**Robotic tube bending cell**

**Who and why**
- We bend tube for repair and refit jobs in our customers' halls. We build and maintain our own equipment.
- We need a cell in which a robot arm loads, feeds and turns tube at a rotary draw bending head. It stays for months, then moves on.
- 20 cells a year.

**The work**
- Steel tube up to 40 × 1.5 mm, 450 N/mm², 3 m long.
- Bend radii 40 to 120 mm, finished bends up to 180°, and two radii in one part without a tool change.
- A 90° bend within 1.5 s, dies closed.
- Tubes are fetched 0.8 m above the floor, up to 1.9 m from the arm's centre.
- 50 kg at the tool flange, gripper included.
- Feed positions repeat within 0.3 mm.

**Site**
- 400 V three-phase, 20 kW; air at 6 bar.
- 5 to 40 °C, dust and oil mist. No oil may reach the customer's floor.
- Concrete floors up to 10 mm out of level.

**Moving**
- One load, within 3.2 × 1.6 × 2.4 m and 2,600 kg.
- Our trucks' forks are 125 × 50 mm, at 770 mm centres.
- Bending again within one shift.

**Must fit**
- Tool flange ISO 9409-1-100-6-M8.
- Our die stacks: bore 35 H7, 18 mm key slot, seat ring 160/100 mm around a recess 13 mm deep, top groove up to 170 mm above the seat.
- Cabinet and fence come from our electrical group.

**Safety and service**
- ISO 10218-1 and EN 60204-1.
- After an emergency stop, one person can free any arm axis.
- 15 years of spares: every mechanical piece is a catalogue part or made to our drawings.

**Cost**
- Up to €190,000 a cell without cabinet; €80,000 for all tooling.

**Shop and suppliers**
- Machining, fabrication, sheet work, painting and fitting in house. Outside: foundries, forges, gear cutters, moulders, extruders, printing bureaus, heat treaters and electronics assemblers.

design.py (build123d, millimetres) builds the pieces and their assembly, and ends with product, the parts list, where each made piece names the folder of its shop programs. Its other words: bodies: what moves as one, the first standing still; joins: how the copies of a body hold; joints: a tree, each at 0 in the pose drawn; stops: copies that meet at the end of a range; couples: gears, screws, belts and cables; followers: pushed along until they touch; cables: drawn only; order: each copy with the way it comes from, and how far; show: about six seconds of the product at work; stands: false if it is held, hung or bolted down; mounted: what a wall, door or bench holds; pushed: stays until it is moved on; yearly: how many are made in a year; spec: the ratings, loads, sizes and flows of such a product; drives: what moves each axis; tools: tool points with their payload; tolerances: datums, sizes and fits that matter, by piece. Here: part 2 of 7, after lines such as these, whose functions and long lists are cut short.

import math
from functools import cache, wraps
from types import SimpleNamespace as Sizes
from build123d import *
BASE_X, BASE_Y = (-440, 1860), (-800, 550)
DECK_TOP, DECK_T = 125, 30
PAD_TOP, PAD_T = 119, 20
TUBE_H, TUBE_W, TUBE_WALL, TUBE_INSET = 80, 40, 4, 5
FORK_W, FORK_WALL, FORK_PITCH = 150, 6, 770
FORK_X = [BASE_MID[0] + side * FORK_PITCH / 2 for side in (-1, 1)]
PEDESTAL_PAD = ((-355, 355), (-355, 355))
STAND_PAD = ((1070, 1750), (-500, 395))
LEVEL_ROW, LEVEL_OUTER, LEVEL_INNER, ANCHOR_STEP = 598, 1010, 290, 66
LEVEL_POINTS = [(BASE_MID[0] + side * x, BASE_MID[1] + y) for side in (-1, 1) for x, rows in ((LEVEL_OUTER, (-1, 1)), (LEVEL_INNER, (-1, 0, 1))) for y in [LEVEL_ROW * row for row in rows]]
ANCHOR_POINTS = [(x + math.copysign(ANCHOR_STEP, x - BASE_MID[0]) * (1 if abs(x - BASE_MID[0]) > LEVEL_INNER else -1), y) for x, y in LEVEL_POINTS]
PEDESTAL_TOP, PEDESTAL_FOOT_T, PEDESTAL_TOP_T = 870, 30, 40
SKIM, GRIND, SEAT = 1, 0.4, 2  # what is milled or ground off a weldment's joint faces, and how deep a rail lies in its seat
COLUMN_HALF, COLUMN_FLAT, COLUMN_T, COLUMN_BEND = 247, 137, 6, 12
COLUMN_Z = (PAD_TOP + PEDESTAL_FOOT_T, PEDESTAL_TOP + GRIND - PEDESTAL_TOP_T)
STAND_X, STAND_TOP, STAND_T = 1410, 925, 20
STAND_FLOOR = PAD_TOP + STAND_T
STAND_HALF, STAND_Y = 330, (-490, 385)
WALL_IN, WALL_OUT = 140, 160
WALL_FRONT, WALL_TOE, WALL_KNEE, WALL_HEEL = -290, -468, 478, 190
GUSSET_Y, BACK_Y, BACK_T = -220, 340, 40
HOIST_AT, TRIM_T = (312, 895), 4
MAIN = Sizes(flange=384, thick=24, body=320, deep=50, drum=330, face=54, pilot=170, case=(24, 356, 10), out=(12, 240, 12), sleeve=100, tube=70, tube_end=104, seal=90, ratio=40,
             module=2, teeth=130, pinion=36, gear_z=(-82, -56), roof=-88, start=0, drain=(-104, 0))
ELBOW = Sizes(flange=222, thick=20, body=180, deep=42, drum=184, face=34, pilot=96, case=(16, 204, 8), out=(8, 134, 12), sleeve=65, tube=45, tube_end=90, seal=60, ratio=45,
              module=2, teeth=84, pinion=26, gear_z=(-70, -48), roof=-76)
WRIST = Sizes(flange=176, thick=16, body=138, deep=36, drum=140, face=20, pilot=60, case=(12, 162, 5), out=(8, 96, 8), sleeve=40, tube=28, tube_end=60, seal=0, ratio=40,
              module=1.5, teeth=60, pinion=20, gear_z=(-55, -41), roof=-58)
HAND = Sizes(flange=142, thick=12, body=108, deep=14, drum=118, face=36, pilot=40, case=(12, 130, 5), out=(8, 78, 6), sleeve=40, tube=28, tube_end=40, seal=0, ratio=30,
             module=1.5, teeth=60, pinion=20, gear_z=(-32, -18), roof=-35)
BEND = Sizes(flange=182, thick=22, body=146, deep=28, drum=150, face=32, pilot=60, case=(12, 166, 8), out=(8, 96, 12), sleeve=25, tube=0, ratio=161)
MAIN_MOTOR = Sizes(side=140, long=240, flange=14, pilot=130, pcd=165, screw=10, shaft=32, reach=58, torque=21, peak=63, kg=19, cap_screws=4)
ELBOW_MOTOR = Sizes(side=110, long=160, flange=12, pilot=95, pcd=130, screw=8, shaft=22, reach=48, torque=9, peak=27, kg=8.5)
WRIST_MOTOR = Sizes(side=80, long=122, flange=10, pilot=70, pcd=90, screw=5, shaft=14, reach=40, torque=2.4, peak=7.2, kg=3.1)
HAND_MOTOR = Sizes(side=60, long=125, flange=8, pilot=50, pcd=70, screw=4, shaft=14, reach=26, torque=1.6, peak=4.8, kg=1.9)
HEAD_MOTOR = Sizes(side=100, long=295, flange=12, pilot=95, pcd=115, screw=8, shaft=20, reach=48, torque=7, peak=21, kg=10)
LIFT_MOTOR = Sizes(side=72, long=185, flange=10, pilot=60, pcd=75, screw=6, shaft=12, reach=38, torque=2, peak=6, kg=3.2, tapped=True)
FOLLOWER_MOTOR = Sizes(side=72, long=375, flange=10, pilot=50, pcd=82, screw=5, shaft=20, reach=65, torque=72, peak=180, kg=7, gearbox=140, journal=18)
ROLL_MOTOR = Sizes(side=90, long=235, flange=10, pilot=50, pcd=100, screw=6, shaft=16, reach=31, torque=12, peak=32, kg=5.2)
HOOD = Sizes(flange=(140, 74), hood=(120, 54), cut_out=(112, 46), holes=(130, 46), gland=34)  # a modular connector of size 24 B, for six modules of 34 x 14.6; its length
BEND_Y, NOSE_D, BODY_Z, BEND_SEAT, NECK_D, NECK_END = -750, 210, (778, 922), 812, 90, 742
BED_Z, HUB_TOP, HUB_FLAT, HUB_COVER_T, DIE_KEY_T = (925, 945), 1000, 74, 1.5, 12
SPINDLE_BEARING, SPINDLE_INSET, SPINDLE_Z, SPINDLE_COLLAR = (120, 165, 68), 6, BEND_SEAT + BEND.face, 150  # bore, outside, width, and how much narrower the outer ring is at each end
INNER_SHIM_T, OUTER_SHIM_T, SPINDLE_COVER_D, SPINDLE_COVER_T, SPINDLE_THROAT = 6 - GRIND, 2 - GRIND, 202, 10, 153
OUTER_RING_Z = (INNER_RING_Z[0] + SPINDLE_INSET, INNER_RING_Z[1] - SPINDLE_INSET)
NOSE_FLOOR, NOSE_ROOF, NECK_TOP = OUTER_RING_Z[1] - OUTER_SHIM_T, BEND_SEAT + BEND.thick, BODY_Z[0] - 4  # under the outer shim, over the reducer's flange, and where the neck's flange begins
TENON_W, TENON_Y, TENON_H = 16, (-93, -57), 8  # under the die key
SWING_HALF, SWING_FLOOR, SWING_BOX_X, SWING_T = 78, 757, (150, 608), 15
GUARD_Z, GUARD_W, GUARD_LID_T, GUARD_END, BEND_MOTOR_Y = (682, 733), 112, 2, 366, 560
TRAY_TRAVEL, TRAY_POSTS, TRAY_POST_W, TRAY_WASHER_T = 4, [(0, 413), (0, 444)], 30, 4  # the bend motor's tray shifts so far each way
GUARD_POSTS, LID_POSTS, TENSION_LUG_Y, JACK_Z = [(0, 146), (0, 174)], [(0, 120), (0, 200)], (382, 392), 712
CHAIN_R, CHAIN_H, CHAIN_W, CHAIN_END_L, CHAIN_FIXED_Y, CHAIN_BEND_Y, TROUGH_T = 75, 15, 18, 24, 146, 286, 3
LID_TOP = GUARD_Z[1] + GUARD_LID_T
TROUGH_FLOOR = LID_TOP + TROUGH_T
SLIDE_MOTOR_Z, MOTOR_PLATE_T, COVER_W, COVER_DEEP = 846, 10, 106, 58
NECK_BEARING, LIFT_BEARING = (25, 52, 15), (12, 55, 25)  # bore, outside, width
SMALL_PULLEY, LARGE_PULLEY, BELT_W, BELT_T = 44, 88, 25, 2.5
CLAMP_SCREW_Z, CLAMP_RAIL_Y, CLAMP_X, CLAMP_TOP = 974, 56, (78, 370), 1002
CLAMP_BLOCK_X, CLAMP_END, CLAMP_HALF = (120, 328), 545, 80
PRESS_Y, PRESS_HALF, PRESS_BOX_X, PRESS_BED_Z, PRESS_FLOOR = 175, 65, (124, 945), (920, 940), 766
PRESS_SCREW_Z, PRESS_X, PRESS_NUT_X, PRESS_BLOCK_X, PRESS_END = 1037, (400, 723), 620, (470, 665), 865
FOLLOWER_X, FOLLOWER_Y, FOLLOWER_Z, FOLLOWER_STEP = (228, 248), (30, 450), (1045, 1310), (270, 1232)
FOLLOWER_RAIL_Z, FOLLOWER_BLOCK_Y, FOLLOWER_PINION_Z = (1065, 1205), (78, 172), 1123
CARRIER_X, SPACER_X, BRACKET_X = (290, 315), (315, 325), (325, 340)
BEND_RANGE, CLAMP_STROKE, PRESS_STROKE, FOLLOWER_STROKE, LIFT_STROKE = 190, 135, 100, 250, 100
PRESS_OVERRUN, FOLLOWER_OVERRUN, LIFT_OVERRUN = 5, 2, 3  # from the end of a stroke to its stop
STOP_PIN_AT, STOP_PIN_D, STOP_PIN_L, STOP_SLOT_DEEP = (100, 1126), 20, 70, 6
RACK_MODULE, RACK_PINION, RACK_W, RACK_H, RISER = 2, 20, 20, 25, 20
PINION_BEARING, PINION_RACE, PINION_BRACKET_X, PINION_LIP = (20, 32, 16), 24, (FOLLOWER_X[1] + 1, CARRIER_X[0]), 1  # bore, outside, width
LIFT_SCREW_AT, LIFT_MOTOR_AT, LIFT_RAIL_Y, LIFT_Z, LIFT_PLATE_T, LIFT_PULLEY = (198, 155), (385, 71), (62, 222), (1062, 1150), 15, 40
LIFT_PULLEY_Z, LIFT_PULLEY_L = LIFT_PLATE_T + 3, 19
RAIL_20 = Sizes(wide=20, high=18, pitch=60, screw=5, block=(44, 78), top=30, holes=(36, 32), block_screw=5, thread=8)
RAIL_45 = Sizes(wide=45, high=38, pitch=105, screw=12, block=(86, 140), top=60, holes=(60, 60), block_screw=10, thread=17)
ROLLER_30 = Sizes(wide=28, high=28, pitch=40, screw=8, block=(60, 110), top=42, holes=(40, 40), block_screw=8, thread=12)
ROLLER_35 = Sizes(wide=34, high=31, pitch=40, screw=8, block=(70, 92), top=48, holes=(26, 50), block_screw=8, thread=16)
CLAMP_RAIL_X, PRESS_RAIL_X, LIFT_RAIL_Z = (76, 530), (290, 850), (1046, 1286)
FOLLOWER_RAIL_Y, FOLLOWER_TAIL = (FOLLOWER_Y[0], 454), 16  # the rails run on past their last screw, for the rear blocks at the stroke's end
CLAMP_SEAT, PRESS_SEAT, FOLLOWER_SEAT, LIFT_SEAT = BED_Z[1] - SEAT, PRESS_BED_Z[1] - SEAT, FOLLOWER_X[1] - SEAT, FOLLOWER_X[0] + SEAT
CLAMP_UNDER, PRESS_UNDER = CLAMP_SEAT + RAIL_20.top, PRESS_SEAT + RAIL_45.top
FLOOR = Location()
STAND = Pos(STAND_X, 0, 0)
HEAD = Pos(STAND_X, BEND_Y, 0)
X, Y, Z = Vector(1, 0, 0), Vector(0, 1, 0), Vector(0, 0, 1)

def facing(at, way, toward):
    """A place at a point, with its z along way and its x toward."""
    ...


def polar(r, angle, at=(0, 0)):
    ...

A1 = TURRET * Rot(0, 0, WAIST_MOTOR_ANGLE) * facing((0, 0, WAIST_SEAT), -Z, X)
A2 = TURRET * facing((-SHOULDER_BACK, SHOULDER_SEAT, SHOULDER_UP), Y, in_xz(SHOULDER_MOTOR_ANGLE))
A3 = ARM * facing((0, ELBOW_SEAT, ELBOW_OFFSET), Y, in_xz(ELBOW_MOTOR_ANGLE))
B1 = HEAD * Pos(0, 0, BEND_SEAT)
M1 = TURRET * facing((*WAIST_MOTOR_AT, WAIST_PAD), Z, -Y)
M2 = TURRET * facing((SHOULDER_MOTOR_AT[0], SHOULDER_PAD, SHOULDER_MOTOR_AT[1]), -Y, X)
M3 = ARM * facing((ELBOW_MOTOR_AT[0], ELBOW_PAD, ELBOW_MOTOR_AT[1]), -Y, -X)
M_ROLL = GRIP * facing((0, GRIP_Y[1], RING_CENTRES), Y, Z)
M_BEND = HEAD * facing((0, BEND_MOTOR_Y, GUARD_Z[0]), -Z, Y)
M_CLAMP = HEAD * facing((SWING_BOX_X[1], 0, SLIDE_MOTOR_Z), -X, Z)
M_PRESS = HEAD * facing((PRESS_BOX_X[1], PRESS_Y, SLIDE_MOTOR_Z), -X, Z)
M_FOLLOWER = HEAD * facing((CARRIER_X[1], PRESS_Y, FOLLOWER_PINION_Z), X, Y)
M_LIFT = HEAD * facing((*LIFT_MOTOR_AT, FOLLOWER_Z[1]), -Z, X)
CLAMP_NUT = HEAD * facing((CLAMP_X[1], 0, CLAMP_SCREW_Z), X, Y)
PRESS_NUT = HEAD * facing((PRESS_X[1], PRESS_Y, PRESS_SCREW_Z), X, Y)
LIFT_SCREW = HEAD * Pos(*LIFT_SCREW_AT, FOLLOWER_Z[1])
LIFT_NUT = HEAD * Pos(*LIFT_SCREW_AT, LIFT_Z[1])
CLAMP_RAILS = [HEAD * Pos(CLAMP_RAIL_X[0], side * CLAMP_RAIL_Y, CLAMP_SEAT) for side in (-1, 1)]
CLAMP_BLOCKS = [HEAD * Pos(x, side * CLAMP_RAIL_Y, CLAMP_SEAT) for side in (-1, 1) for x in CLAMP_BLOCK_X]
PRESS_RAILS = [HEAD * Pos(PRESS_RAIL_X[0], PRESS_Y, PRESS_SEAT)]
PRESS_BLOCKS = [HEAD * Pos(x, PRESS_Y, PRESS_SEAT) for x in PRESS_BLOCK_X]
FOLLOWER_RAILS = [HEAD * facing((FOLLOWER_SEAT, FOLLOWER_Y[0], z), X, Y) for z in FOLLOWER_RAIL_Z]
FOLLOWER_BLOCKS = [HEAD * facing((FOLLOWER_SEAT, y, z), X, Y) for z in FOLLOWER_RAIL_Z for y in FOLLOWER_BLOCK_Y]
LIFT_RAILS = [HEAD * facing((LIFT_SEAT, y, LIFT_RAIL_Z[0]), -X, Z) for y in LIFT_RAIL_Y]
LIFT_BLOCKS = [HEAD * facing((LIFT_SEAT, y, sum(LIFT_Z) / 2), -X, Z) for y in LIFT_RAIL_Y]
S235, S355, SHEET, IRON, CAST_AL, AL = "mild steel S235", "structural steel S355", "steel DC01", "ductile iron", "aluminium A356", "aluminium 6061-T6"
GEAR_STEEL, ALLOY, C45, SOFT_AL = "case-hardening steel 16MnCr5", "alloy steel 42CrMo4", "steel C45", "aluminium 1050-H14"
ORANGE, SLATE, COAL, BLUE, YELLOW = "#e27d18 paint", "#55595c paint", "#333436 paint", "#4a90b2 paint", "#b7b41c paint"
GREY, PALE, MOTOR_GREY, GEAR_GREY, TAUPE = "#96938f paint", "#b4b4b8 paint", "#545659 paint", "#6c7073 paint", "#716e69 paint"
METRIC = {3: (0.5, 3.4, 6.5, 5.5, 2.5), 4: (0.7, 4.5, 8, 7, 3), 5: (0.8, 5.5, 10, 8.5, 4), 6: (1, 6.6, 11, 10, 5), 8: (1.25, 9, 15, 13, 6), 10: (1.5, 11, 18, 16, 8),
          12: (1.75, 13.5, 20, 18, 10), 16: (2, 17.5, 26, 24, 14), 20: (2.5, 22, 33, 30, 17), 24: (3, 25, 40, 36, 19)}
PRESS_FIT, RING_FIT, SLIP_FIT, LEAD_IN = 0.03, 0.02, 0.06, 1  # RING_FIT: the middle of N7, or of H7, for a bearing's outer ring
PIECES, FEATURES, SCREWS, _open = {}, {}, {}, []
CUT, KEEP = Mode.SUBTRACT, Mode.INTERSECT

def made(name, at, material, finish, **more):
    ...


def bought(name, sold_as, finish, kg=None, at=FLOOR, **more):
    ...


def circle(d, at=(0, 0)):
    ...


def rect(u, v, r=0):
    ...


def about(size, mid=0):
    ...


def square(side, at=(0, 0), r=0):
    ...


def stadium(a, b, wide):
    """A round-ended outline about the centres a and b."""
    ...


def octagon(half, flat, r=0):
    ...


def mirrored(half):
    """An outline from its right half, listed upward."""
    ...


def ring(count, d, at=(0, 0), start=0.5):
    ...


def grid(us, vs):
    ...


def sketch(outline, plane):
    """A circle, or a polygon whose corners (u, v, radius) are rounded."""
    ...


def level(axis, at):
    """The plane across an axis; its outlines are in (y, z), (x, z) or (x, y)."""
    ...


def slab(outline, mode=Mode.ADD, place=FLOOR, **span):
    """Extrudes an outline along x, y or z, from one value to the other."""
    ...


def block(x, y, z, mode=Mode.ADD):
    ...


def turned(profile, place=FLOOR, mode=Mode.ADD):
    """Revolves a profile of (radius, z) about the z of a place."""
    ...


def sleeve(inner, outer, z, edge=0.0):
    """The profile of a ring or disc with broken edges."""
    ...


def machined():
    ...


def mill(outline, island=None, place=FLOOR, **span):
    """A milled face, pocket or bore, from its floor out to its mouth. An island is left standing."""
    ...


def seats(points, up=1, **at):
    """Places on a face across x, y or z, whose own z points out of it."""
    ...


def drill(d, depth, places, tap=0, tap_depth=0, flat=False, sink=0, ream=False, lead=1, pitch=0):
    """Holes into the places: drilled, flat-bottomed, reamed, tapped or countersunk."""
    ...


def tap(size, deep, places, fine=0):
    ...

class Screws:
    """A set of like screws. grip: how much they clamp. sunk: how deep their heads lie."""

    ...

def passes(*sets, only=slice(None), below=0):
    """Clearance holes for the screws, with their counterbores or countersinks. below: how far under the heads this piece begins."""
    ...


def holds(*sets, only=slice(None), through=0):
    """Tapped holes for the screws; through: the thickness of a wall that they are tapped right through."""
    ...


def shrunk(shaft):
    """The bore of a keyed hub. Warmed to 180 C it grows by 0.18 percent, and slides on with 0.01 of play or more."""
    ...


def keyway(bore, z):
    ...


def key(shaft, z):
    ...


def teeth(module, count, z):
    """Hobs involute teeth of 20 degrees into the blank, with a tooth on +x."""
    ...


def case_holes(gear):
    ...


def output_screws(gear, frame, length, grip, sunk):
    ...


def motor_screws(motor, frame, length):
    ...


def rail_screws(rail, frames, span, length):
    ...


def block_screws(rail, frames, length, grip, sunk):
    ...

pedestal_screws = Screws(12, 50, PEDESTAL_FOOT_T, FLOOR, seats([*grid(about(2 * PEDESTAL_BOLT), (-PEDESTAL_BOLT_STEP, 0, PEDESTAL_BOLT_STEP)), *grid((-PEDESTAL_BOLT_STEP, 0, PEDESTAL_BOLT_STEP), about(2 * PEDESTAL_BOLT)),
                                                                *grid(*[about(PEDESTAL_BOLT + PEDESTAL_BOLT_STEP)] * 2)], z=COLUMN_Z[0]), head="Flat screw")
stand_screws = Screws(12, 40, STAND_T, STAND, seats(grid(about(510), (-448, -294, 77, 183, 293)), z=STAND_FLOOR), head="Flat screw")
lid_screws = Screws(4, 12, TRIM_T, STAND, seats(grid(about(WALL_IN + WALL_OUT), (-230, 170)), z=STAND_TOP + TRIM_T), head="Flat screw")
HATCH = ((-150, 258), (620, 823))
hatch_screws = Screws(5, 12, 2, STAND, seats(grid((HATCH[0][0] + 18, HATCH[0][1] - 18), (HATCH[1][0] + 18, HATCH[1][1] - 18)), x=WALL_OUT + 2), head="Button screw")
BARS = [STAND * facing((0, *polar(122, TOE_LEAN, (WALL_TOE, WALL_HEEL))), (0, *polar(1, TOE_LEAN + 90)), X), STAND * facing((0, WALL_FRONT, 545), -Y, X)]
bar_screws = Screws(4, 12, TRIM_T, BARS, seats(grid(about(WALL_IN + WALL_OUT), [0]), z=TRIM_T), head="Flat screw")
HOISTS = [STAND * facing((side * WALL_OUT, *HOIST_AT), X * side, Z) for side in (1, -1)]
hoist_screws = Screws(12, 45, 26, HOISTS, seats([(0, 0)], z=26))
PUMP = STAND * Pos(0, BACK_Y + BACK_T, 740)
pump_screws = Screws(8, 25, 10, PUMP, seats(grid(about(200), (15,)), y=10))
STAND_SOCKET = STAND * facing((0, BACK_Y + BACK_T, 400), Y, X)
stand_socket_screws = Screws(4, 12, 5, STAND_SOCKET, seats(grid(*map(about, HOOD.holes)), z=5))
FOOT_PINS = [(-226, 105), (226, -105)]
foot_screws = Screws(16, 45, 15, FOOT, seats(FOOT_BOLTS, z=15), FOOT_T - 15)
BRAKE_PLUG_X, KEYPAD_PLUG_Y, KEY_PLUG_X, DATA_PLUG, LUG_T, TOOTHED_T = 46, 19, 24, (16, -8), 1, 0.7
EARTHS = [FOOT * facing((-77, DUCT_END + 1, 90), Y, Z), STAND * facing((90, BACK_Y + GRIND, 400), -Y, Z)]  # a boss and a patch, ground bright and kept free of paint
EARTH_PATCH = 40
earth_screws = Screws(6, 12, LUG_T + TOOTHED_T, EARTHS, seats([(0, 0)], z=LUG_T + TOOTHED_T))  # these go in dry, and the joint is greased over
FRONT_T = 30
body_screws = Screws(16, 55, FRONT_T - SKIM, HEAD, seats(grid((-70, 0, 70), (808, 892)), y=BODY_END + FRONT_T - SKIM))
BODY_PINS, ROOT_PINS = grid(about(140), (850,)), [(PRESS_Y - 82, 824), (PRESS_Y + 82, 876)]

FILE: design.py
bend_case_screws = Screws(BEND.case[2], 60, 48, HEAD, seats(case_holes(BEND), -1, z=NOSE_ROOF - 48), NOSE_ROOF - 48 - NECK_TOP)  # from below, through neck and reducer
hub_screws = output_screws(BEND, B1, 150, 130, HUB_TOP - SPINDLE_Z - 130)
spindle_cover_screws = Screws(6, 25, SPINDLE_COVER_T + OUTER_SHIM_T, HEAD, seats(ring(16, 184), z=OUTER_RING_Z[1] + SPINDLE_COVER_T), head="Flat screw")
spindle_screws = Screws(10, 45, BED_Z[1] - BED_Z[0], HEAD, seats([polar(90, angle) for angle in range(60, 301, 30)], -1, z=BED_Z[0]), head="Flat screw")
key_screws = Screws(5, 30, TENON_H + DIE_KEY_T, HEAD, seats(grid((0,), (-66, -84)), z=HUB_TOP + HUB_COVER_T + DIE_KEY_T), head="Flat screw")
guard_screws = Screws(6, 70, TROUGH_FLOOR - GUARD_Z[0], HEAD, seats(GUARD_POSTS, -1, z=GUARD_Z[0]))
guard_lid_screws = Screws(6, 16, TROUGH_FLOOR - GUARD_Z[1], HEAD, seats(LID_POSTS, -1, z=GUARD_Z[1]))
tray_screws = Screws(10, 80, LID_TOP - GUARD_Z[0] + TRAY_WASHER_T, HEAD, seats(TRAY_POSTS, -1, z=GUARD_Z[0] - TRAY_WASHER_T))
tension_lug_screws = Screws(6, 20, TENSION_LUG_Y[1] - TENSION_LUG_Y[0], HEAD, seats(grid((0,), (748, 764)), -1, y=TENSION_LUG_Y[0]))
JACK_HEAD = TRAY_POSTS[0][1] - TRAY_POST_W / 2 - 25
jack_screws = Screws(6, 25, TENSION_LUG_Y[0] - JACK_HEAD, HEAD, seats([(0, JACK_Z)], -1, y=JACK_HEAD))  # its tip pushes the tray back
DRUM_UNDER, CHAIN_EAR_T = LID_TOP + 1, 3
drum_screws = Screws(4, 25, SWING_FLOOR - DRUM_UNDER - 5, HEAD, seats([polar(60, angle) for angle in (20, 95, 170)], -1, z=DRUM_UNDER + 5), 5)
CHAIN_ENDS = [HEAD * facing((CHAIN_R, -CHAIN_END_L / 2 - 1, SWING_FLOOR), -Z, X), HEAD * Pos(-CHAIN_R, CHAIN_FIXED_Y, TROUGH_FLOOR)]
moving_end_screws, fixed_end_screws = (Screws(4, 12, CHAIN_EAR_T, end, seats(grid((13,), about(12)), z=CHAIN_EAR_T)) for end in CHAIN_ENDS)
bend_motor_screws = motor_screws(HEAD_MOTOR, M_BEND, 20)
SIDE_Y = about(2 * SWING_HALF - SWING_T)
bed_screws = Screws(6, 25, 11, HEAD, seats(grid((170, 230, 290, 380, 450, 520), SIDE_Y), z=BED_Z[0] + 11), 9)
clamp_end_screws = Screws(8, 65, 48, HEAD, seats(grid((CLAMP_END + 12, CLAMP_END + 36), SIDE_Y), z=BED_Z[0] + 48), 12)
clamp_tie_screws = Screws(8, 80, 65, HEAD, seats(grid((*about(36), *about(92)), (BED_Z[0] + 11,)), x=CLAMP_END + 65), 8)  # they carry the screw's thrust into the bed
clamp_rail_screws = rail_screws(RAIL_20, CLAMP_RAILS, CLAMP_RAIL_X, 20)
clamp_block_screws = block_screws(RAIL_20, CLAMP_BLOCKS, 25, 19, CLAMP_TOP - CLAMP_UNDER - 19)
NUT_POINTS = grid(about(52), about(30))
clamp_nut_screws, press_nut_screws = (Screws(6, 16, 6, nut, seats(NUT_POINTS, z=6), 6) for nut in (CLAMP_NUT, PRESS_NUT))
HOLDER_FOOT_T = 25
holder_screws = Screws(12, 45, HOLDER_FOOT_T, HEAD, seats(grid((90, 130, 170), (0,)), -1, z=CLAMP_TOP), head="Flat screw")
holder_foot_screws = Screws(10, 45, HOLDER_FOOT_T, HEAD, seats(grid((222, 248), about(54)), z=CLAMP_TOP + HOLDER_FOOT_T), head="Flat screw")
holder_toe_screws = Screws(10, 45, CLAMP_TOP - CLAMP_UNDER, HEAD, seats(grid((100, 150), about(50)), -1, z=CLAMP_UNDER))  # they hold the holder's front down
GUARD_PLATES = [HEAD * facing((x, -CLAMP_HALF, CLAMP_TOP - 12), -Y, X) for x in (CLAMP_X[0] + 10, CLAMP_X[1] - 10)]
guard_plate_screws = Screws(3, 8, 3, GUARD_PLATES, seats(grid(about(10), (0,)), z=3), head="Flat screw")
clamp_motor_screws, press_motor_screws = (motor_screws(HEAD_MOTOR, motor, 20) for motor in (M_CLAMP, M_PRESS))
PLATE_SCREW_Y, PLATE_SCREW_Z, EAR_T = 59, about(56), 8
clamp_plate_screws, press_plate_screws = (Screws(6, 20, MOTOR_PLATE_T, motor, seats(grid(PLATE_SCREW_Z, about(2 * PLATE_SCREW_Y)), -1, z=-MOTOR_PLATE_T)) for motor in (M_CLAMP, M_PRESS))
clamp_cover_screws, press_cover_screws = (Screws(4, 16, EAR_T, motor, seats(grid(about(20), (PLATE_SCREW_Y,)), -1, z=-MOTOR_PLATE_T - EAR_T)) for motor in (M_CLAMP, M_PRESS))
root_screws = Screws(12, 40, PRESS_BOX_X[0] - NOSE_D / 2, HEAD, seats(grid(about(164, PRESS_Y), (798, 850, 902)), x=PRESS_BOX_X[0]))
press_rail_screws = rail_screws(RAIL_45, PRESS_RAILS, PRESS_RAIL_X, 40)
press_block_screws = [block_screws(RAIL_45, PRESS_BLOCKS[0], 25, 9, 13), block_screws(RAIL_45, PRESS_BLOCKS[1], 65, 51, 29)]
press_end_screws = Screws(10, 120, 103, HEAD, seats(grid((PRESS_END + 14, PRESS_END + 62), about(80, PRESS_Y)), z=PRESS_SEAT + 103), 37)
BLOCK_PINS = grid((PRESS_END + 38,), about(80, PRESS_Y))  # they carry the screw's thrust into the bed
THRUST_COVER_T = 8
clamp_thrust_screws, press_thrust_screws = (Screws(6, 20, THRUST_COVER_T, HEAD, seats(grid(about(50, y), about(44, z)), -1, x=end - THRUST_COVER_T)) for end, y, z in ((CLAMP_END, 0, CLAMP_SCREW_Z), (PRESS_END, PRESS_Y, PRESS_SCREW_Z)))
DISC_D, DISC_T = 24, 6  # a stop buffer, and a blanking cap's head
STOP_FACE = PRESS_X[0] - PRESS_STROKE - PRESS_OVERRUN - DISC_T
STOP_BLOCK = Sizes(x=(STOP_FACE - 44, STOP_FACE), y=about(70, PRESS_Y), z=(PRESS_SEAT, 1003))
PRESS_BUFFER = HEAD * facing((STOP_FACE, PRESS_Y, PRESS_UNDER - 8), X, Y)
stop_block_screws = Screws(12, 65, 50, HEAD, seats(grid((STOP_FACE - 16,), about(42, PRESS_Y)), z=PRESS_SEAT + 50), 15)
CHEEK_Y, CHEEK_T, CHEEK_FLOOR, BRACKET_BASE_T = about(98, PRESS_Y), 12, 1020, 20
base_screws = Screws(12, 40, CHEEK_FLOOR - PRESS_UNDER, HEAD, seats(grid((416, 470, 560), about(62, PRESS_Y)), -1, z=PRESS_UNDER), head="Flat screw")
BASE_PINS = [(420, PRESS_Y), (595, PRESS_Y + 31)]  # they carry the moment of the die, which stands off to one side
bracket_screws = Screws(10, 45, BRACKET_X[1] - SPACER_X[0], HEAD, seats(grid((75, 290), (1110, 1150)), x=BRACKET_X[1]), head="Flat screw")
follower_block_screws = block_screws(ROLLER_35, FOLLOWER_BLOCKS, 25, 12, 9)
follower_rail_screws = rail_screws(ROLLER_35, FOLLOWER_RAILS, FOLLOWER_RAIL_Y, 35)
follower_motor_screws = motor_screws(FOLLOWER_MOTOR, M_FOLLOWER, 20)  # reached along the motor's flutes, with a bit 400 long
RACK = HEAD * facing((FOLLOWER_X[1] + RISER + RACK_W / 2, PRESS_Y, FOLLOWER_PINION_Z + RACK_MODULE * RACK_PINION / 2), -Z, Y)
RACK_SCREW_Z = 1156
rack_screws = Screws(6, 55, RISER + RACK_W, HEAD, seats(grid((42, 90, 140, 190, 260, 320, 380, 430), (RACK_SCREW_Z,)), x=FOLLOWER_X[1] + RISER + RACK_W), head="Flat screw")
pinion_bracket_screws = Screws(8, 40, 28, HEAD, seats(grid(about(76, PRESS_Y), (1120,)), -1, x=CARRIER_X[0] - 28), PINION_BRACKET_X[1] - PINION_BRACKET_X[0] - 28)
PINION_PINS = grid(about(106, PRESS_Y), (1120,))
strip_screws = Screws(4, 12, TRIM_T, HEAD, seats(grid((sum(FOLLOWER_X) / 2,), (350, 430)), z=FOLLOWER_STEP[1] + TRIM_T), head="Flat screw")
lift_rail_screws = rail_screws(ROLLER_30, LIFT_RAILS, LIFT_RAIL_Z, 30)
lift_block_screws = block_screws(ROLLER_30, LIFT_BLOCKS, 30, 21, 9)
LIFT_STOP_Z = (LIFT_Z[0] - LIFT_OVERRUN - METRIC[8][3] / 2, LIFT_Z[1] + LIFT_STROKE + LIFT_OVERRUN + METRIC[8][3] / 2)
lift_stop_screws = Screws(8, 10, 0, HEAD, seats(grid((106,), LIFT_STOP_Z), -1, x=FOLLOWER_X[0]))  # their heads stop the die holder
lift_bearing_screws = Screws(6, 35, LIFT_BEARING[2], LIFT_SCREW, seats(ring(3, 42), -1, z=-LIFT_BEARING[2]))
lift_nut_screws = Screws(4, 16, 8, LIFT_NUT, seats(ring(4, 43), z=8))
lift_wall_screws = Screws(6, 20, 8, HEAD, seats(grid((50, 122), (1256, 1296)), x=FOLLOWER_X[1] + 8), head="Flat screw")
lift_motor_screws = Screws(LIFT_MOTOR.screw, 16, 8, M_LIFT, seats(ring(4, LIFT_MOTOR.pcd), -1, z=-8), LIFT_PLATE_T - 8)
END_WASHER_T, CLIP_T, CLIP_EYE = 2, 1.5, (16, 11)
lift_end_screws = Screws(5, 12, END_WASHER_T + 0.5, LIFT_SCREW, seats([(0, 0)], z=LIFT_PULLEY_Z + LIFT_PULLEY_L + END_WASHER_T), head="Button screw")  # the lift hangs on it
CLIPS = [HEAD * facing((165, -28, SWING_FLOOR), -Z, -Y), HEAD * facing((PRESS_BLOCK_X[1], PRESS_Y + 57, 1035), Y, Z), HEAD * facing((90, 275, BODY_Z[0]), -Z, Y)]
swing_clip_screws, press_clip_screws, head_clip_screws = (Screws(5, 10, CLIP_T, clip, seats([(0, 0)], z=CLIP_T)) for clip in CLIPS)
LIFT_COVER_H = 32
lift_cover_screws = Screws(4, 40, LIFT_COVER_H, HEAD, seats([[a + (b - a) * f for a, b in zip(LIFT_SCREW_AT, LIFT_MOTOR_AT)] for f in (0.42, 0.68)], z=FOLLOWER_Z[1] + LIFT_PLATE_T + LIFT_COVER_H), head="Flat screw")


# ---------------------------------------------------------------- base
@made("Deck", FLOOR, S235, SLATE)
def make_deck():
    with BuildPart() as deck:
        slab(rect(BASE_X, BASE_Y, 20), z=(DECK_TOP - DECK_T, DECK_TOP))
        for pad in (PEDESTAL_PAD, STAND_PAD):  # the recesses are windows with a pad welded in
            slab(rect(*pad, 25), CUT, z=(0, DECK_TOP))
        tap(24, DECK_T + 8, seats(LEVEL_POINTS, z=DECK_TOP))
        drill(22, DECK_T + 1, seats(ANCHOR_POINTS, z=DECK_TOP))
    return deck.part


def pad(outline, screws):
    with BuildPart() as plate:
        slab(rect(*outline, 25), z=(PAD_TOP - PAD_T, PAD_TOP))
        holds(screws, through=PAD_T)
    return plate.part


@made("Pedestal pad", FLOOR, S235, SLATE)
def make_pedestal_pad():
    return pad(PEDESTAL_PAD, pedestal_screws)


@made("Stand pad", FLOOR, S235, SLATE)
def make_stand_pad():
    return pad(STAND_PAD, stand_screws)


def tube(wide, wall, long):
    with BuildPart() as section:
        slab(rect(about(wide), about(TUBE_H), wall), x=about(long))
        slab(rect(about(wide - 2 * wall), about(TUBE_H - 2 * wall)), CUT, x=about(long))
    return section.part


FRAME_X, FRAME_Y = (BASE_X[0] + TUBE_INSET, BASE_X[1] - TUBE_INSET), (BASE_Y[0] + TUBE_INSET, BASE_Y[1] - TUBE_INSET)
RAIL_Y = (FRAME_Y[0] + TUBE_W / 2, FRAME_Y[1] - TUBE_W / 2)
OUTER_TUBE_L = FORK_X[0] - FORK_W / 2 - FRAME_X[0] - TUBE_W


@made("Fork tube", FLOOR, S235, SLATE)
def make_fork_tube():
    return tube(FORK_W, FORK_WALL, BASE_Y[1] - BASE_Y[0])


@made("End tube", FLOOR, S235, SLATE)
def make_end_tube():
    return tube(TUBE_W, TUBE_WALL, FRAME_Y[1] - FRAME_Y[0] - 2 * TUBE_W)


@made("Outer tube", FLOOR, S235, SLATE)
def make_outer_tube():
    return tube(TUBE_W, TUBE_WALL, OUTER_TUBE_L + TUBE_W - 4)


@made("Middle tube", FLOOR, S235, SLATE)
def make_middle_tube():
    return tube(TUBE_W, TUBE_WALL, FORK_PITCH - FORK_W)


@made("Tube cap", FLOOR, S235, SLATE)
def make_tube_cap():
    with BuildPart() as cap:
        slab(rect(about(TUBE_W), about(TUBE_H), TUBE_WALL), x=about(4))
    return cap.part


FLOOR_PLATE_T = 25


@made("Floor plate", FLOOR, S235, SLATE)
def make_floor_plate():
    """The levelling screw pushes on it, and the anchor passes through it"""
    with BuildPart() as plate:
        slab(rect((-18, ANCHOR_STEP + 26), about(56), 6), z=(0, FLOOR_PLATE_T))
        drill(METRIC[20][1], FLOOR_PLATE_T + 1, seats([(ANCHOR_STEP, 0)], z=FLOOR_PLATE_T))
    return plate.part


@bought("Levelling screw", "levelling screw M24 x 140 with square head", "zinc steel", material="steel", threads=[{"male": True, "d": 24, "pitch": 3, "from": [0, 0, FLOOR_PLATE_T + 4], "to": [0, 0, 152]}])
def make_levelling_screw():
    with BuildPart() as screw:
        turned(sleeve(0, 24, (FLOOR_PLATE_T, 152), 2))
        slab(square(14, r=2), z=(152, 165))
    return screw.part


@bought("Stud", "bonded anchor M20, set 170 deep in the concrete and standing 157 above it", "zinc steel", material="steel", threads=[{"male": True, "d": 20, "pitch": 2.5, "from": [0, 0, 0], "to": [0, 0, 157]}])
def make_stud():
    """Drilled and set through the levelled deck, which it draws down on the floor. What lies in the concrete is left off"""
    with BuildPart() as stud:
        turned([(0, 0), (10, 0), (10, 155.5), (8.5, 157), (0, 157)])
    return stud.part


def nut(size, flats, high):
    with BuildPart() as hexagon:
        slab(ring(6, flats / math.cos(math.radians(30)), start=0), z=(0, high))
        turned(sleeve(size, flats * 1.16, (0, high))[:1] + [(flats / 2, 0), (flats * 0.6, flats / 18), (flats * 0.6, high - flats / 18), (flats / 2, high), (size / 2, high)], mode=KEEP)
    return hexagon.part


@bought("Nut M24", "ISO4032 M24", "zinc steel")
def make_nut_m24():
    return nut(24, 36, 21.5)


@bought("Nut M20", "ISO4032 M20", "zinc steel")
def make_nut_m20():
    return nut(20, 30, 18)


@bought("Nut M4", "ISO4032 M4", "zinc steel")
def make_nut_m4():
    return nut(4, 7, 3.2)


@bought("Panel nut", "panel nut M16 x 1.5, 5 high", "brass", material="brass", threads=[{"male": False, "d": 16, "pitch": 1.5, "from": [0, 0, 0], "to": [0, 0, 5]}])
def make_panel_nut():
    return nut(16, 19, 5)


def washer(bore, outside, thick):
    with BuildPart() as disc:
        turned(sleeve(bore, outside, (0, thick)))
    return disc.part


@bought("Washer M24", "ISO7089 M24", "zinc steel")
def make_washer_m24():
    return washer(25, 44, 4)


@bought("Washer M20", "ISO7089 M20", "zinc steel")
def make_washer_m20():
    return washer(21, 37, 3)


@bought("Washer M10", "hardened clamping washer DIN 6340 10.5 x 28 x 4", "zinc steel", material="steel")
def make_washer_m10():
    return washer(10.5, 28, TRAY_WASHER_T)


@bought("End washer", "thick washer DIN 7349 5.3 x 15 x 2", "zinc steel", material="steel")
def make_end_washer():
    return washer(5.3, 15, END_WASHER_T)


@bought("Earth lug", "ring cable lug M6 for 6 mm2, tinned", "zinc steel", material="copper")
def make_earth_lug():
    with BuildPart() as lug:
        slab(stadium((0, 0), (8, 0), 11), z=(0, LUG_T))
        slab(circle(5.6, (0, 3)), x=(9, 20))
        slab(circle(6.4), CUT, z=(0, LUG_T))
    return lug.part


@bought("Toothed washer", "toothed lock washer DIN 6797 A 6.4", "zinc steel", material="steel")
def make_toothed_washer():
    """Lies under an earth lug, and bites into it and into the bare frame"""
    return washer(6.4, 11, TOOTHED_T)


@bought("Cable clip", "rubber-lined cable clip 18, hole 5.3", "zinc steel", 0.012, material="steel")
def make_cable_clip():
    with BuildPart() as clip:
        slab(rect((-6, CLIP_EYE[0]), about(12), 1), z=(0, CLIP_T))
        slab(circle(21, CLIP_EYE), y=about(12))
        slab(circle(18, CLIP_EYE), CUT, y=about(12))
        slab(circle(5.3), CUT, z=(0, CLIP_T))
    return clip.part


# ---------------------------------------------------------------- pedestal
@made("Pedestal foot", FLOOR, S235, SLATE)
def make_pedestal_foot():
    with BuildPart() as plate:
        slab(octagon(335, 183, 20), z=(PAD_TOP, COLUMN_Z[0]))
        slab(circle(420), CUT, z=(PAD_TOP, COLUMN_Z[0]))
        passes(pedestal_screws)
    return plate.part


@made("Pedestal shell", FLOOR, S235, SLATE)
def make_pedestal_shell():
    """Half of the column; the two meet in butt welds on the faces that look along x."""
    inner = COLUMN_FLAT - COLUMN_T * math.tan(math.radians(22.5))
    with BuildPart() as shell:
        slab(octagon(COLUMN_HALF, COLUMN_FLAT, COLUMN_BEND + COLUMN_T), z=COLUMN_Z)
        slab(octagon(COLUMN_HALF - COLUMN_T, inner, COLUMN_BEND), CUT, z=COLUMN_Z)
        block(about(600), (0, 300), COLUMN_Z, KEEP)
    return shell.part


@made("Pedestal top", FLOOR, S355, SLATE)
def make_pedestal_top():
    with BuildPart() as plate:
        slab(octagon(COLUMN_HALF, COLUMN_FLAT, COLUMN_BEND + COLUMN_T), z=(COLUMN_Z[1], PEDESTAL_TOP + GRIND))
        slab(circle(330), CUT, z=(COLUMN_Z[1], PEDESTAL_TOP + GRIND))
        machined()
        slab(square(2 * COLUMN_HALF + 2), CUT, z=(PEDESTAL_TOP, PEDESTAL_TOP + GRIND))  # ground flat for the arm's foot
        holds(foot_screws, through=PEDESTAL_TOP_T)
        drill(10, 18, seats(FOOT_PINS, z=PEDESTAL_TOP), ream=True)
    return plate.part


def dowel(d, long):
    with BuildPart() as pin:
        turned(sleeve(0, d, (0, long), d / 10))
    return pin.part


@bought("Foot pin", "ISO2338 10x30", "steel")
def make_foot_pin():
    return dowel(10, 30)


@bought("Block pin", "ISO2338 12x40", "steel")
def make_block_pin():
    return dowel(12, 40)


@bought("Stop pin", "hardened dowel pin 20 x 70, 0.03 oversize", "steel", material="steel")
def make_stop_pin():
    """Runs in a slot of the follower plate, whose ends it stops"""
    return dowel(STOP_PIN_D + PRESS_FIT, STOP_PIN_L)


@bought("Flange pin", "ISO2338 8x16", "steel")
def make_flange_pin():
    return dowel(8, 16)


# ---------------------------------------------------------------- stand
@made("Stand foot", STAND, S355, BLUE)
def make_stand_foot():
    with BuildPart() as plate:
        slab(rect(about(2 * STAND_HALF), STAND_Y, 20), z=(PAD_TOP, STAND_FLOOR))
        passes(stand_screws)
    return plate.part


def stand_wall(side):
    mine = slice(1, None, 2) if side > 0 else slice(0, None, 2)
    with BuildPart() as wall:
        span = dict(x=(side * WALL_IN, side * WALL_OUT))
        slab([(WALL_TOE, STAND_FLOOR), (BACK_Y, STAND_FLOOR), (BACK_Y, STAND_TOP), (WALL_FRONT, STAND_TOP), (WALL_FRONT, WALL_KNEE, 80), (WALL_TOE, WALL_HEEL)], **span)
        if side > 0:
            slab(rect(*[(a + 36, b - 36) for a, b in HATCH], 20), CUT, **span)
            holds(hatch_screws)
        holds(lid_screws, only=slice(2, 4) if side > 0 else slice(0, 2))
        holds(bar_screws, only=mine)
        holds(hoist_screws, only=slice(0, 1) if side > 0 else slice(1, 2), through=STAND_T)
    return wall.part


@made("Right wall", STAND, S355, BLUE)
def make_right_wall():
    return stand_wall(1)


@made("Left wall", STAND, S355, BLUE)
def make_left_wall():
    return stand_wall(-1)


@made("Stand gusset", STAND, S355, BLUE)
def make_stand_gusset():
    with BuildPart() as gusset:
        slab([(WALL_OUT + 15, STAND_FLOOR), (STAND_HALF - 4, STAND_FLOOR), (STAND_HALF - 4, 170), (WALL_OUT + 25, STAND_TOP - 10), (WALL_OUT, STAND_TOP - 10), (WALL_OUT, STAND_FLOOR + 15)], y=about(STAND_T))
    return gusset.part


@made("Stand back", STAND, S355, BLUE)
def make_stand_back():
    with BuildPart() as plate:
        span = dict(y=(BACK_Y, BACK_Y + BACK_T))
        slab(mirrored([(STAND_HALF - 2, STAND_FLOOR), (STAND_HALF - 2, 178), (WALL_OUT + 24, STAND_TOP, 15)]), **span)
        slab(rect(about(HOOD.cut_out[0]), about(50, 400), 8), CUT, **span)  # the way in for the cables
        holds(pump_screws, stand_socket_screws)
        drill(6.8, BACK_T + 1, pump_screws.here(pump_screws.grip))  # right through, to clamp the plate by
        slab(square(EARTH_PATCH), CUT, local(EARTHS[1]), z=(0, GRIND))
        holds(earth_screws, only=slice(1, 2))
        drill(14, BACK_T + 1, [local(PUMP) * Rot(-90, 0, 0)])  # for the grease lines
    return plate.part

@made("Stand front", STAND, S355, BLUE)
def make_stand_front():
    """Carries the head"""
    with BuildPart() as plate:
        span = dict(y=(WALL_FRONT - SKIM, WALL_FRONT - SKIM + FRONT_T))
        slab(rect(about(2 * WALL_IN), (STAND_TOP - 150, STAND_TOP)), **span)
        slab(circle(46, (0, 850)), CUT, **span)
        mill(rect(about(2 * WALL_IN + 30), (STAND_TOP - 165, STAND_TOP + 15), 10.5), y=(WALL_FRONT, WALL_FRONT - SKIM))
        passes(body_screws)
        drill(12, FRONT_T + 3, seats(BODY_PINS, -1, y=WALL_FRONT), ream=True)
    return plate.part


@made("Stand lid", STAND, S235, TAUPE)
def make_stand_lid():
    with BuildPart() as lid:
        slab(rect(about(2 * WALL_OUT), (WALL_FRONT, BACK_Y + BACK_T - 5), 3), z=(STAND_TOP, STAND_TOP + TRIM_T))
        passes(lid_screws)
    return lid.part


@made("Stand hatch", STAND, SHEET, GREY)
def make_stand_hatch():
    with BuildPart() as hatch:
        slab(rect(*HATCH, 3), x=(WALL_OUT, WALL_OUT + 2))
        passes(hatch_screws)
    return hatch.part


@made("Crossbar", BARS[0], S235, TAUPE)
def make_crossbar():
    with BuildPart() as bar:
        slab(rect(about(2 * WALL_OUT), about(32), 2), z=(0, TRIM_T))
        passes(bar_screws, only=slice(2))
    return bar.part


@bought("Hoist ring", "swivel hoist ring M12, 1 t", "#c49a48 paint", None, HOISTS[0], material="steel")
def make_hoist_ring():
    with BuildPart() as hoist:
        slab([(20, -20, 20), (20, 20, 20), (-27, 20, 3), (-27, -20, 3)], z=(0, 26))
        with BuildSketch(Plane((-50, 20, 13), z_dir=X)) as wire:
            Circle(5.5)
        sweep(wire.sketch, sketch(rect((-86, -22), about(40), 17), level("z", 13)).wire())
        passes(hoist_screws, only=slice(1))
    return hoist.part


PUMP_NAME, PUMP_D, PUMP_Y = "central lubrication pump 24 V 40 W, 3 l, two outlets", 168, 95


@bought("Pump", PUMP_NAME, GEAR_GREY, 5, PUMP, material="aluminium")
def make_pump():
    with BuildPart() as pump:
        block(about(230), (0, 10), (0, 30))
        slab(rect(about(150), (0, PUMP_Y + 75), 8), z=(-50, 40))
        slab([(PUMP_Y - 45, -25), (PUMP_Y + 45, -25), (PUMP_Y + 45, 45, 22), (PUMP_Y - 45, 45, 22)], x=(60, 118))
        slab(circle(12, (PUMP_Y + 35, 8)), x=(118, 138))
        passes(pump_screws)
        slab(circle(PUMP_D, (0, PUMP_Y)), CUT, z=(40, 60))
    return pump.part


@bought("Pump tank", PUMP_NAME, "#cf8443 plastic", None, material="PA6")
def make_pump_tank():
    with BuildPart() as tank:
        turned(sleeve(PUMP_D - 8, PUMP_D - 2, (40, 180)))
        slab(circle(PUMP_D - 2), z=(40, 44))
    return tank.part


@bought("Pump lid", PUMP_NAME, "#6a6b6d plastic", 0.2, material="PA6")
def make_pump_lid():
    with BuildPart() as lid:
        turned(sleeve(0, PUMP_D, (180, 190), 2))
    return lid.part


@bought("Stand socket", "keyed modular connector size 24 B, IP65, six modules: three of 3 x 40 A 690 V, one of 6 x 16 A 830 V, two of 25 signal pins; PE, with hood and glands", GEAR_GREY, 0.9, STAND_SOCKET, material="aluminium")
def make_stand_socket():
    """Socket and hood in one, behind the stand"""
    with BuildPart() as socket:
        slab(rect(*map(about, HOOD.flange), 4), z=(0, 5))
        slab(rect(*map(about, HOOD.hood), 6), z=(5, 60))
        for x, across in ((-15, 36), (30, 18)):
            slab(ring(6, across, (x, 0)), z=(60, 74))
        passes(stand_socket_screws)
    return socket.part


# ---------------------------------------------------------------- bought units
def local(place):
    return _open[-1].at.inverse() * place


def plug(x, y, z, d, way):
    """An angled motor plug on the side at x; its cable leaves along z."""
    slab(circle(d * 0.9, (y, z)), x=(x - 3, x + d * 0.6))
    slab(circle(d, (x + d * 0.6, y)), z=(z - way * d * 0.6, z + way * d * 1.5))


def servo(name, sold_as, m, finish, plugs, inside=False):
    """A servo motor's case and rotor and, with inside, its brake and encoder. plugs: (y, z, d, way) each."""
    half, head, room = m.side / 2, METRIC[m.screw][3], 0.7 * m.side
    holes = m.pcd / math.sqrt(2)
    notch, flat, gearbox = holes / 2 - head / 2 - 1, holes - 0.8 * head - half, getattr(m, "gearbox", 0)
    stack, brake, encoder = [(a * m.long, b * m.long) for a, b in ((0.16, 0.58), (0.62, 0.76), (0.8, 0.93))]

    @bought(f"{name} motor", sold_as, finish, m.kg * (0.67 if inside else 0.78), material="aluminium")
    def case():
        with BuildPart() as motor:
            slab(square(m.side, r=m.side / 12), z=(0, m.flange))
            quarter = [(half, notch, 2), (notch, notch, head / 2), (notch, half, 2)]
            slab([(*Vector(u, v).rotate(Axis.Z, turn).to_tuple()[:2], r) for turn in (0, 90, 180, 270) for u, v, r in quarter], z=(m.flange, m.long * 0.9))
            slab(octagon(half - 1.5, flat, min(m.side / 3, 2 * flat)), z=(m.long * 0.55, m.long))
            for turn in (90, 180, 270):  # grooves between the cooling ribs
                for y in about(notch):
                    slab(rect((half - 1.2, half + 1), about(m.side / 20, y)), CUT, Rot(0, 0, turn), z=(m.flange + 6, m.long * 0.52))
            turned(sleeve(0, m.pilot - SLIP_FIT, (-3, 1), 0.5))
            for joint in filter(None, (gearbox, m.long * 0.56, m.long * 0.9 - 1.2)):  # the seams between gearbox, stator, brake and cap
                with BuildSketch(Plane.XY.offset(joint)) as seam:
                    Rectangle(m.side + 2, m.side + 2)
                    Rectangle(m.side - 1.6, m.side - 1.6, mode=CUT)
                extrude(seam.sketch, 1.2, mode=CUT)
            for at in ring(getattr(m, "cap_screws", 0), m.side, start=0.28):  # the lugs of the end cap, with their screws
                slab(circle(14, at), z=(m.long * 0.9, m.long - 4))
                slab(circle(8.5, at), z=(m.long - 4, m.long + 1))
                slab(ring(6, 4.6, at), CUT, z=(m.long - 2, m.long + 1))
            for each in plugs:
                plug(half, *each)
            slab(circle(room), CUT, z=(stack[0] - 2, encoder[1]))
            slab(circle(m.shaft + 4.1), CUT, z=(-3, stack[0]))
            if getattr(m, "tapped", False):
                tap(m.screw, m.flange, seats(ring(4, m.pcd), -1, z=0))
            else:
                drill(METRIC[m.screw][1], m.flange + 0.5, seats(ring(4, m.pcd), z=m.flange))
        return motor.part

    @bought(f"{name} rotor", sold_as, "steel", m.kg * 0.22, material="steel")
    def rotor():
        r, keyed = m.shaft / 2, m.reach - getattr(m, "journal", 0)
        with BuildPart() as shaft:
            turned([(0, -m.reach), (r - 0.8, -m.reach), (r, 0.8 - m.reach), (r, -3), (r + 2, -3), (r + 2, stack[0]), (room / 2 - 1, stack[0]), (room / 2 - 1, stack[1]), (r, stack[1]), (r, encoder[1] - 2), (0, encoder[1] - 2)])
            key(m.shaft, (2 - keyed, min(-6, 32 - keyed)))
        return shaft.part

    def disc(part, z, share, colour):
        @bought(f"{name} {part}", sold_as, colour, m.kg * share, material="steel")
        def build():
            with BuildPart() as unit:
                turned(sleeve(m.shaft + 0.2, room, z, 1))
            return unit.part
        return build

    return [case, rotor, *([disc("brake", brake, 0.08, "blackened steel"), disc("encoder", encoder, 0.03, "black plastic")] if inside else [])]


WITH = "with shaft seal, 24 V spring brake and multi-turn absolute encoder without battery"
MAIN_PLUGS, ELBOW_PLUGS, WRIST_PLUGS, HAND_PLUGS = [(16, 205, 24, -1), (-20, 205, 17, -1)], [(0, 85, 18, 1)], [(0, 92, 13, -1)], [(0, 70, 12, 1)]
HEAD_PLUGS, LIFT_PLUGS, FOLLOWER_PLUGS = [(0, 250, 19, 1)], [(14, 148, 26, 1)], [(14, 350, 24, 1)]
make_main_motor, make_main_rotor, make_main_brake, make_main_encoder = servo("Main", f"AC servo motor 560 V 6.6 kW, 21 N m at 3000 rpm, 5000 rpm at most, {WITH}", MAIN_MOTOR, MOTOR_GREY, MAIN_PLUGS, True)
make_elbow_motor, make_elbow_rotor, make_elbow_brake, make_elbow_encoder = servo("Elbow", f"AC servo motor 560 V 2.8 kW, 9 N m at 3000 rpm, 5000 rpm at most, {WITH}", ELBOW_MOTOR, MOTOR_GREY, ELBOW_PLUGS, True)
make_wrist_motor, make_wrist_rotor, make_wrist_brake, make_wrist_encoder = servo("Wrist", f"AC servo motor 560 V 750 W, 2.4 N m at 3000 rpm, 6000 rpm at most, {WITH}", WRIST_MOTOR, MOTOR_GREY, WRIST_PLUGS, True)
make_hand_motor, make_hand_rotor, make_hand_brake, make_hand_encoder = servo("Hand", f"AC servo motor 560 V 500 W, 1.6 N m at 3000 rpm, 6000 rpm at most, {WITH}", HAND_MOTOR, MOTOR_GREY, HAND_PLUGS, True)
make_head_motor, make_head_rotor = servo("Head", f"AC servo motor 560 V 3.3 kW, 7 N m at 4500 rpm, 6000 rpm at most, {WITH}", HEAD_MOTOR, GREY, HEAD_PLUGS)
make_lift_motor, make_lift_rotor = servo("Lift", f"AC servo motor 560 V 600 W, 2 N m at 3000 rpm, tapped flange, {WITH}", LIFT_MOTOR, PALE, LIFT_PLUGS)
make_follower_motor, make_follower_rotor = servo("Follower", f"geared AC servo motor 560 V 750 W, 40:1, 72 N m, shaft extended for a support bearing, {WITH}", FOLLOWER_MOTOR, PALE, FOLLOWER_PLUGS)
ROLL_MOTOR_NAME = f"geared AC servo motor 560 V 400 W, 10:1, 12 N m, {WITH}"
make_gripper_motor, make_gripper_rotor = servo("Gripper", ROLL_MOTOR_NAME, ROLL_MOTOR, PALE, [])
ROLL_PLUGS = [M_ROLL * Pos(ROLL_MOTOR.side / 2, y, z) for y, z in ((-15, 150), (15, 195))]


@bought("Gripper plug", ROLL_MOTOR_NAME, "#cdb02c plastic", 0.05, material="PA6")
def make_gripper_plug():
    with BuildPart() as connector:
        slab(square(26, r=4), x=(0, 5))
        slab(circle(21), x=(5, 24))
        turned([(0, -12), (10, -12, 5), (11, 25), (9, 52, 3), (0, 52)], Pos(20, 0, 0))
    return connector.part


def reducer(name, sold_as, g, kg, through=False):
    """A reducer's case, its output with the guard tube, and its input. An arm axis is mastered where the notches of case and output line up."""
    core, web = 0.86 * min(g.body, g.drum), 0 if through else 3
    bore, hub = max(g.tube / 2 - 2, 0), g.sleeve / 2

    @bought(f"{name} case", sold_as, GEAR_GREY, kg * 0.38, material="steel")
    def case():
        with BuildPart() as ring_gear:
            back = [(core / 2 + 0.05, web - g.deep), (hub + 0.5, web - g.deep), (hub + 0.5, -g.deep)] if web else [(core / 2 + 0.05, -g.deep)]
            spigot = (g.body - SLIP_FIT) / 2
            turned([*back, (spigot - 1, -g.deep), (spigot, 1 - g.deep), (spigot, 0), (g.flange / 2, 0), (g.flange / 2, g.thick - 1), (g.flange / 2 - 1, g.thick), (core / 2 + 0.05, g.thick)])
            size = g.case[2]
            drill(METRIC[size][1], g.thick + 0.1, seats(case_holes(g), z=g.thick), flat=True)
            if through:
                drill(METRIC[size][2] - 0.6, 3, seats(case_holes(g), z=g.thick), flat=True)
            if g.tube:
                block(about(2, g.flange / 2), about(2), (0, g.thick), CUT)  # zero notch
        return ring_gear.part

    @bought(f"{name} output", sold_as, GEAR_GREY, kg * 0.57, material="steel")
    def output():
        with BuildPart() as carrier:
            back = web + 0.1 - g.deep if web else -g.deep
            guard = [(bore, -g.tube_end), (g.tube / 2 - 0.8, -g.tube_end), (g.tube / 2, 2 - g.tube_end), (g.tube / 2, 5)] if g.tube else [(0, 5)]
            turned([*guard, (hub + 2.1, 5), (hub + 2.1, -0.1), (hub + 0.05, -0.1), (hub + 0.05, back), (core / 2, back), (core / 2, g.thick + 0.1), (g.drum / 2, g.thick + 0.1), (g.drum / 2, g.face - 1), (g.drum / 2 - 1, g.face),
                    (g.pilot / 2, g.face), (g.pilot / 2, g.face - 6), (bore, g.face - 6)])
            count, pcd, size = g.out
            if through:
                drill(METRIC[size][2], 9, seats(ring(count, pcd), -1, z=-g.deep), flat=True)
                drill(METRIC[size][1], g.deep + g.face, seats(ring(count, pcd), -1, z=-g.deep), flat=True)
            else:
                tap(size, 2 * size, seats(ring(count, pcd), z=g.face))
            if g.tube:
                block(about(2, g.drum / 2), about(2), (g.thick, g.face), CUT)  # zero notch
            if hasattr(g, "drain"):
                drill(8, g.face + g.deep, seats([g.drain], z=g.face), flat=True)
        return carrier.part

    @bought(f"{name} input", sold_as, "steel", kg * 0.05, material="steel")
    def shaft():
        collar = [(hub, 0), (hub + 2, 0), (hub + 2, 4.9)]
        with BuildPart() as drive:
            if g.tube:
                turned([(g.tube / 2 + 0.5, g.gear_z[0]), (hub - 0.8, g.gear_z[0]), (hub, g.gear_z[0] + 0.8), (hub, g.gear_z[1]), (hub + 4, g.gear_z[1]), (hub + 4, -g.deep - 1), (hub, -g.deep - 1), *collar, (g.tube / 2 + 0.5, 4.9)])
                key(g.sleeve, (g.gear_z[0] + 1, g.gear_z[1] - 1))
            else:
                end, step = BEND_PULLEY_Z - BEND_SEAT, BEND_PULLEY_Z + PULLEY_L - BEND_SEAT
                turned([(0, end), (9.2, end), (10, end + 0.8), (10, step), (hub, step), *collar, (0, 4.9)])
                key(20, (end + 2, step - 2))
        return drive.part

    return case, output, shaft


PULLEY_L, BEND_PULLEY_Z, SLIDE_PULLEY_Z = BELT_W + 4, 698, 8
make_main_case, make_main_output, make_main_input = reducer("Main", "hollow cycloidal reducer 40:1, 2700 N m, with angular-contact bearings and seal", MAIN, 52)
make_elbow_case, make_elbow_output, make_elbow_input = reducer("Elbow", "hollow cycloidal reducer 45:1, 1200 N m, with angular-contact bearings and seal", ELBOW, 14)
WRIST_REDUCER = "hollow cycloidal reducer 40:1, through-bolt type, 400 N m rated, 1000 N m peak, with seals and angular-contact bearings for 1650 N m of tilt"
make_wrist_case, make_wrist_output, make_wrist_input = reducer("Wrist", WRIST_REDUCER, WRIST, 7, True)
make_hand_case, make_hand_output, make_hand_input = reducer("Hand", "hollow cycloidal reducer 30:1, 120 N m rated, 300 N m peak, with seals and angular-contact bearings for 690 N m of tilt", HAND, 4.2)
make_bend_case, make_bend_output, make_bend_input = reducer("Bend", "cycloidal reducer 161:1, 1000 N m rated, 2500 N m peak, sealed component set without output bearings, its output floating 0.5 along the axis", BEND, 11)


def lip_seal(g):
    with BuildPart() as seal:
        rim, lip = g.seal / 2 + 0.15, g.tube / 2 - 0.4  # as it is before fitting
        turned([(rim, 0), (rim, 8), (rim - 2, 8), (rim - 2, 2), (lip + 2.5, 2), (lip + 2, 6), (lip, 6), (lip, 4.5), (lip + 1.5, 0)])
    return seal.part


@bought("Main seal", "radial shaft seal DIN 3760 70x90x8, FKM", "black rubber", 0.04, material="rubber FKM")
def make_main_seal():
    return lip_seal(MAIN)


@bought("Elbow seal", "radial shaft seal DIN 3760 45x60x8, FKM", "black rubber", 0.02, material="rubber FKM")
def make_elbow_seal():
    return lip_seal(ELBOW)


def gear(module, count, bore, z, hub=0, back=None):
    """A keyed spur gear, shrunk on its shaft; a pinion's hub runs on to back."""
    tip, r, (low, high) = module * (count + 2) / 2, shrunk(bore) / 2, z
    with BuildPart() as wheel:
        neck = [(hub / 2, high), (hub / 2, back - 0.5), (hub / 2 - 0.5, back)] if hub else []
        top = back if hub else high
        turned([(r + 0.5, low), (tip, low), (tip, high), *neck, (r + 0.5, top), (r, top - 0.5), (r, low + 0.5)])
        keyway(bore, (low, top))
        teeth(module, count, z)
    return wheel.part


def pinion(g, motor, reducer_at, motor_at, hub):
    """In the motor's own axes."""
    setback = -(reducer_at.inverse() * motor_at).position.Z
    z = (-setback - g.gear_z[1] - 1, -setback - g.gear_z[0] + 1)
    return gear(g.module, g.pinion, motor.shaft, z, hub, -3)


@made("Main gear", FLOOR, GEAR_STEEL, "steel")
def make_main_gear():
    return gear(MAIN.module, MAIN.teeth, MAIN.sleeve, MAIN.gear_z)


@made("Elbow gear", FLOOR, GEAR_STEEL, "steel")
def make_elbow_gear():
    return gear(ELBOW.module, ELBOW.teeth, ELBOW.sleeve, ELBOW.gear_z)


@made("Wrist gear", FLOOR, GEAR_STEEL, "steel")
def make_wrist_gear():
    return gear(WRIST.module, WRIST.teeth, WRIST.sleeve, WRIST.gear_z)


@made("Waist pinion", FLOOR, GEAR_STEEL, "steel")
def make_waist_pinion():
    return pinion(MAIN, MAIN_MOTOR, A1, M1, 56)


@made("Shoulder pinion", FLOOR, GEAR_STEEL, "steel")
def make_shoulder_pinion():
    return pinion(MAIN, MAIN_MOTOR, A2, M2, 56)


@made("Elbow pinion", FLOOR, GEAR_STEEL, "steel")
def make_elbow_pinion():
    return pinion(ELBOW, ELBOW_MOTOR, A3, M3, 40)
